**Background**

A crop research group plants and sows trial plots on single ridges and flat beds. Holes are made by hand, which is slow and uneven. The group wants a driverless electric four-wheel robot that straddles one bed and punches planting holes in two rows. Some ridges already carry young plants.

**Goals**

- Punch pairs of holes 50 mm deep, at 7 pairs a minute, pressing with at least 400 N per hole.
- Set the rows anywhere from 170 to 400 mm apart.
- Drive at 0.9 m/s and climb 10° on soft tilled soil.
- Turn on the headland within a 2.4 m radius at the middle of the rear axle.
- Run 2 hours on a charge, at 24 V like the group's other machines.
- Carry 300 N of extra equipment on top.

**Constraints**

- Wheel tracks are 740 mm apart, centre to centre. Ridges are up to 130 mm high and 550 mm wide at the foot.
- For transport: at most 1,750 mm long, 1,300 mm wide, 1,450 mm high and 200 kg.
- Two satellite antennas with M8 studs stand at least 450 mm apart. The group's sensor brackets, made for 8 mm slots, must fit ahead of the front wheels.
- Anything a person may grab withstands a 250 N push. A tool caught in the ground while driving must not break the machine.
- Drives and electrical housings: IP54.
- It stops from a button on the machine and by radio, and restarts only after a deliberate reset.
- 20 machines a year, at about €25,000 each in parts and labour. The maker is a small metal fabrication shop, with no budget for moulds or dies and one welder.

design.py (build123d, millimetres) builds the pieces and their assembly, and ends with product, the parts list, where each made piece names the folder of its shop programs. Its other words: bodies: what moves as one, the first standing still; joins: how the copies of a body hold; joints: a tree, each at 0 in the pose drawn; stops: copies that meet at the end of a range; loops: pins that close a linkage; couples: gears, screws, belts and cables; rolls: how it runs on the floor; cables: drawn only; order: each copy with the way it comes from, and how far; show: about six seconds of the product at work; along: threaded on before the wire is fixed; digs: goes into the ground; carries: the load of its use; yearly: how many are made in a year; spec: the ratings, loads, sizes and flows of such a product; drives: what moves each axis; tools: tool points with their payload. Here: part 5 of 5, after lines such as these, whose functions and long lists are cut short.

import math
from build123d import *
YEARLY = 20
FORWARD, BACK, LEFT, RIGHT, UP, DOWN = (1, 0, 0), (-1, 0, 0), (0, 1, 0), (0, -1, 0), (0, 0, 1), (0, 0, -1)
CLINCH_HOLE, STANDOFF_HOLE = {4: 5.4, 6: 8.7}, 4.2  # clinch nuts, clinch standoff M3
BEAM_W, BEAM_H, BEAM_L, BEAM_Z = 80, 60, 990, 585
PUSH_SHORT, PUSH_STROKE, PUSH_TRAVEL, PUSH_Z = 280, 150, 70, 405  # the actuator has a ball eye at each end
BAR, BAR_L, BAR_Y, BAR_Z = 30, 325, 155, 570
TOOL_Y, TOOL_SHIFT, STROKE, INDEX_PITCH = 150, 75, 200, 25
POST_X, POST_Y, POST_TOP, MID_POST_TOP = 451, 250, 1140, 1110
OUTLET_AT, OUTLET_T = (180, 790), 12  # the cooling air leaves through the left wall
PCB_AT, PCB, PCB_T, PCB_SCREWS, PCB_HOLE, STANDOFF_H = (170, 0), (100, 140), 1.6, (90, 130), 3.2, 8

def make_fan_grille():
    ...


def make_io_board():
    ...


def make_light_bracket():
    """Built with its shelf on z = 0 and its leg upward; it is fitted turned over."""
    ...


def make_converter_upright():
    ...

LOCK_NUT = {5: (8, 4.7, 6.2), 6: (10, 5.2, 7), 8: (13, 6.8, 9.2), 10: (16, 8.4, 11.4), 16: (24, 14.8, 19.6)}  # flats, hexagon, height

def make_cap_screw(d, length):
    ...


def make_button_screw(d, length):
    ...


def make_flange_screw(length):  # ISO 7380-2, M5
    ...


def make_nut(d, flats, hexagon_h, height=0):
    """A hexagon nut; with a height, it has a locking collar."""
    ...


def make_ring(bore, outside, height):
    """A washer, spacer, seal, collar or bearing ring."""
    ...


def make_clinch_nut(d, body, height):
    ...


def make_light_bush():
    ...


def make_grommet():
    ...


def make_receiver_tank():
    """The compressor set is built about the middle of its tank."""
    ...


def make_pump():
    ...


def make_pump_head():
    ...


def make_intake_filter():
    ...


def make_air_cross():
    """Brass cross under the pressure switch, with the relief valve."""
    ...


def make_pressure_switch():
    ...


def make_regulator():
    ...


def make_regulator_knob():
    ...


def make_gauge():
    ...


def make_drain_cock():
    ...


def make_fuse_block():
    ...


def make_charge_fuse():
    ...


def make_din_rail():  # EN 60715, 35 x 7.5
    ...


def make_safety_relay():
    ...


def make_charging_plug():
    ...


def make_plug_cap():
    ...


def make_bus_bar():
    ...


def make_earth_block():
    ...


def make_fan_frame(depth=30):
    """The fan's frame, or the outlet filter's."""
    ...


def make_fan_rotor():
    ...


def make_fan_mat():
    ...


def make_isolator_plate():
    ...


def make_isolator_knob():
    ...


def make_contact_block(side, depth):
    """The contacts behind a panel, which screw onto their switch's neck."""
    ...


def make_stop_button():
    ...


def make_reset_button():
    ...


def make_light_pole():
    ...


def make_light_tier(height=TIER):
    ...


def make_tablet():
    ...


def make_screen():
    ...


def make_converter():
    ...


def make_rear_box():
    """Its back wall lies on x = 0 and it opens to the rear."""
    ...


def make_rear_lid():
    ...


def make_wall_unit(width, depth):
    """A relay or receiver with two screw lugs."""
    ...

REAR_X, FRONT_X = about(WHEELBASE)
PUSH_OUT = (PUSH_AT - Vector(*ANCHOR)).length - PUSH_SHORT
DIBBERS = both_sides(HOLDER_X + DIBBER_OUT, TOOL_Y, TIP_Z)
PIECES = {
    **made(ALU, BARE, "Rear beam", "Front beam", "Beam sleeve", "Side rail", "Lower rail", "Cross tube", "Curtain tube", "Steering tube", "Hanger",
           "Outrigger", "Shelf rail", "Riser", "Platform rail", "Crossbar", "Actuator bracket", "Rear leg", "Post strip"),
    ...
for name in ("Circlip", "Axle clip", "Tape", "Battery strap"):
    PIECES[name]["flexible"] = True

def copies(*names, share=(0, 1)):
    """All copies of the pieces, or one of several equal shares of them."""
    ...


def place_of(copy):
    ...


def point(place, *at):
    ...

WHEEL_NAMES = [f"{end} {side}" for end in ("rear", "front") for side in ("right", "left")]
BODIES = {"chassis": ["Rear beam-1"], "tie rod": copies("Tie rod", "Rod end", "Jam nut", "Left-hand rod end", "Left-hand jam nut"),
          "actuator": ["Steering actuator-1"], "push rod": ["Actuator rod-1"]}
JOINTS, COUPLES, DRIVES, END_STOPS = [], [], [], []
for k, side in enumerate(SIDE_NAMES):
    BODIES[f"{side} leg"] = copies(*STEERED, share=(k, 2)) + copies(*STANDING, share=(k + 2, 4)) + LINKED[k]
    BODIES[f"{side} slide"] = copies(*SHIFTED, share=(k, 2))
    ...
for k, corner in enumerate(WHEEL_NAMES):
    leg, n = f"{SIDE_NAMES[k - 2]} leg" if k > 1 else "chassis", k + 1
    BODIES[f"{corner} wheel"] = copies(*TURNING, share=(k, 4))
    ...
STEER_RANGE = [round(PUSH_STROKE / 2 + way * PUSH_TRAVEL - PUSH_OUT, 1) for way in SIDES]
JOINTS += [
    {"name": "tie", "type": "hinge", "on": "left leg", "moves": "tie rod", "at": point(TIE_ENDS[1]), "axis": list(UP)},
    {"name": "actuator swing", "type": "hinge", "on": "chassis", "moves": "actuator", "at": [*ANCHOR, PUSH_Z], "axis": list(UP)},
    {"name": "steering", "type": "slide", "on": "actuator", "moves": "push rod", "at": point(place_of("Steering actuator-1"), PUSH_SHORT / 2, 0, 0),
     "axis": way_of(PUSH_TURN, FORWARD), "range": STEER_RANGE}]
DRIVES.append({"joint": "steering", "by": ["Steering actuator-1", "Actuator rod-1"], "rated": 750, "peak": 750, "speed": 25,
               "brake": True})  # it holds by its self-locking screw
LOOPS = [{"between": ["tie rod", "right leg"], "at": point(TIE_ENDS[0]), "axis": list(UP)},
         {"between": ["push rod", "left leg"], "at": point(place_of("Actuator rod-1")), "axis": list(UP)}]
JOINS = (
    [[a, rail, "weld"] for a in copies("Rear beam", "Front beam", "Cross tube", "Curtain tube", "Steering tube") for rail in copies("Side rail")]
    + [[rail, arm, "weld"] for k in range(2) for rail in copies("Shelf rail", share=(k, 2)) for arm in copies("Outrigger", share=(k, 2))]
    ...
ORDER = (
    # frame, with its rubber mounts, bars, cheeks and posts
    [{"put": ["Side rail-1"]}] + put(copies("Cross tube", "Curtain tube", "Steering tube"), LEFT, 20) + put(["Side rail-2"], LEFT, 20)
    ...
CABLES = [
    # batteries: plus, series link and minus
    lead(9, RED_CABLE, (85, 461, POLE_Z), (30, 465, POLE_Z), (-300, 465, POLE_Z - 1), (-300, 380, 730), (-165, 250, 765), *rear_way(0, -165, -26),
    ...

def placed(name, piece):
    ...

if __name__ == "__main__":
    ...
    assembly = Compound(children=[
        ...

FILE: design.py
        *placed("Fuse block", make_fuse_block()),  # Fuse block
        *placed("Charge fuse", make_charge_fuse()),  # Charge fuse
        *placed("Gear nut", make_clinch_nut(4, 7.9, 2)),  # Gear nut
        *placed("Gear screw", make_button_screw(4, 8)),  # Gear screw
        *placed("DIN rail", make_din_rail()),  # DIN rail
        *placed("Rail screw", make_button_screw(4, 6)),  # Rail screw
        *placed("Safety relay", make_safety_relay()),  # Safety relay
        *placed("Standoff", make_ring(3, STANDOFF_HOLE, STANDOFF_H)),  # Standoff
        *placed("IO board", make_io_board()),  # IO board
        *placed("Board screw", make_cap_screw(3, 6)),  # Board screw
        *placed("Bus bar", make_bus_bar()),  # Bus bar
        *placed("Earth block", make_earth_block()),  # Earth block
        *placed("Fan frame", make_fan_frame()),  # Fan frame
        *placed("Fan rotor", make_fan_rotor()),  # Fan rotor
        *placed("Fan mat", make_fan_mat()),  # Fan mat
        *placed("Outlet frame", make_fan_frame(OUTLET_T)),  # Outlet frame
        *placed("Outlet mat", make_fan_mat()),  # Outlet mat
        *placed("Fan grille", make_fan_grille()),  # Fan grille
        *placed("Fan screw", make_button_screw(4, 12)),  # Fan screw
        *placed("Wall screw", make_button_screw(4, 10)),  # Wall screw
        *placed("Isolator plate", make_isolator_plate()),  # Isolator plate
        *placed("Isolator knob", make_isolator_knob()),  # Isolator knob
        *placed("Isolator contacts", make_contact_block(60, 62)),  # Isolator contacts
        *placed("Charging plug", make_charging_plug()),  # Charging plug
        *placed("Plug cap", make_plug_cap()),  # Plug cap
        *placed("Plug nut", make_clinch_nut(4, 7.9, 2)),  # Plug nut
        *placed("Plug screw", make_cap_screw(4, 20)),  # Plug screw
        *placed("Stop button", make_stop_button()),  # Stop button
        *placed("Stop contacts", make_contact_block(40, 48)),  # Stop contacts
        *placed("Reset button", make_reset_button()),  # Reset button
        *placed("Reset contacts", make_contact_block(32, 42)),  # Reset contacts
        *placed("Light bracket", make_light_bracket()),  # Light bracket
        *placed("Light bolt", make_cap_screw(5, 16)),  # Light bolt
        *placed("Light nut", make_nut(5, *LOCK_NUT[5])),  # Light nut
        *placed("Light bush", make_light_bush()),  # Light bush
        *placed("Light pole", make_light_pole()),  # Light pole
        *placed("Green tier", make_light_tier()),  # Green tier
        *placed("Amber tier", make_light_tier()),  # Amber tier
        *placed("Red tier", make_light_tier()),  # Red tier
        *placed("Light cap", make_light_tier(19)),  # Light cap
        *placed("Light screw", make_button_screw(4, 16)),  # Light screw
        *placed("Tablet", make_tablet()),  # Tablet
        *placed("Tablet screen", make_screen()),  # Tablet screen
        *placed("Air receiver", make_receiver_tank()),  # Air receiver
        *placed("Pump", make_pump()),  # Pump
        *placed("Pump head", make_pump_head()),  # Pump head
        *placed("Intake filter", make_intake_filter()),  # Intake filter
        *placed("Air cross", make_air_cross()),  # Air cross
        *placed("Pressure switch", make_pressure_switch()),  # Pressure switch
        *placed("Regulator", make_regulator()),  # Regulator
        *placed("Regulator knob", make_regulator_knob()),  # Regulator knob
        *placed("Gauge", make_gauge()),  # Gauge
        *placed("Drain cock", make_drain_cock()),  # Drain cock
        *placed("Tank nut", make_nut(6, *LOCK_NUT[6])),  # Tank nut
        *placed("Rear box", make_rear_box()),  # Rear box
        *placed("Rear box screw", make_flange_screw(20)),  # Rear box screw
        *placed("Grommet", make_grommet()),  # Grommet
        *placed("Rear lid", make_rear_lid()),  # Rear lid
        *placed("Rear lid screw", make_cap_screw(4, 20)),  # Rear lid screw
        *placed("Compressor relay", make_wall_unit(46, 60)),  # Compressor relay
        *placed("Radio stop", make_wall_unit(110, 40)),  # Radio stop
        *placed("Unit screw", make_button_screw(4, 10)),  # Unit screw
        *placed("Converter upright", make_converter_upright()),  # Converter upright
        *placed("Upright screw", make_flange_screw(16)),  # Upright screw
        *placed("Converter", make_converter()),  # Converter
        *placed("Converter screw", make_button_screw(4, 12)),  # Converter screw
    ])

product = {
    "name": "Agricultural field robot platform",
    "yearly": YEARLY,
    "pieces": PIECES,
    "bodies": BODIES,
    "joins": JOINS,
    "joints": JOINTS,
    "stops": END_STOPS,
    "loops": LOOPS,
    "couples": COUPLES,
    "drives": DRIVES,
    "rolls": {"along": list(FORWARD), "wheels": [[f"{corner} wheel", f"Tyre-{k + 1}"] for k, corner in enumerate(WHEEL_NAMES)]},
    "tools": [{"on": dibber, "at": point(place_of(dibber)), "payload_kg": 2} for dibber in copies("Dibber")],
    "digs": copies("Dibber"),
    "carries": [{"on": ["Lid-1"], "newtons": 300}],
    "cables": CABLES,
    "order": ORDER,
    "show": [
        {"move": {"steering": round(PUSH_STROKE / 2 - PUSH_OUT, 1)}, "seconds": 0.8},
        {"move": {"right plunge": STROKE, "left plunge": STROKE}, "seconds": 0.8},
        {"move": {"right plunge": 0, "left plunge": 0}, "seconds": 0.8},
        {"move": {"roll": 400}, "seconds": 1.2},
        {"move": {"right plunge": STROKE, "left plunge": STROKE}, "seconds": 0.8},
        {"move": {"right plunge": 0, "left plunge": 0}, "seconds": 0.8},
        {"move": {"roll": 700, "steering": STEER_RANGE[0]}, "seconds": 1.6}],
    "spec": {
        "grams": 150000, "volts": 24, "ip": 54, "run_hours": 2,  # estimates; IP54 is that of the drives and the electrical housings
        "loads": [  # a hand's full force; the deck lies under the cabinet, where nobody can step on it
            {"on": "Deck-1", "newtons": 250, "way": list(DOWN)},
            {"on": "Middle post-1", "newtons": 250, "way": list(FORWARD), "at": [POST_X, 0, MID_POST_TOP]},
            {"on": "Forward bar-1", "newtons": 250, "way": list(DOWN), "at": [FRONT_X + BEAM_W / 2 + BAR_L, -BAR_Y, BAR_Z]},
            {"on": "Dibber-1", "newtons": 760, "way": list(BACK), "at": point(DIBBERS[0])}]},  # the wheels' rated push on a point that is caught
}
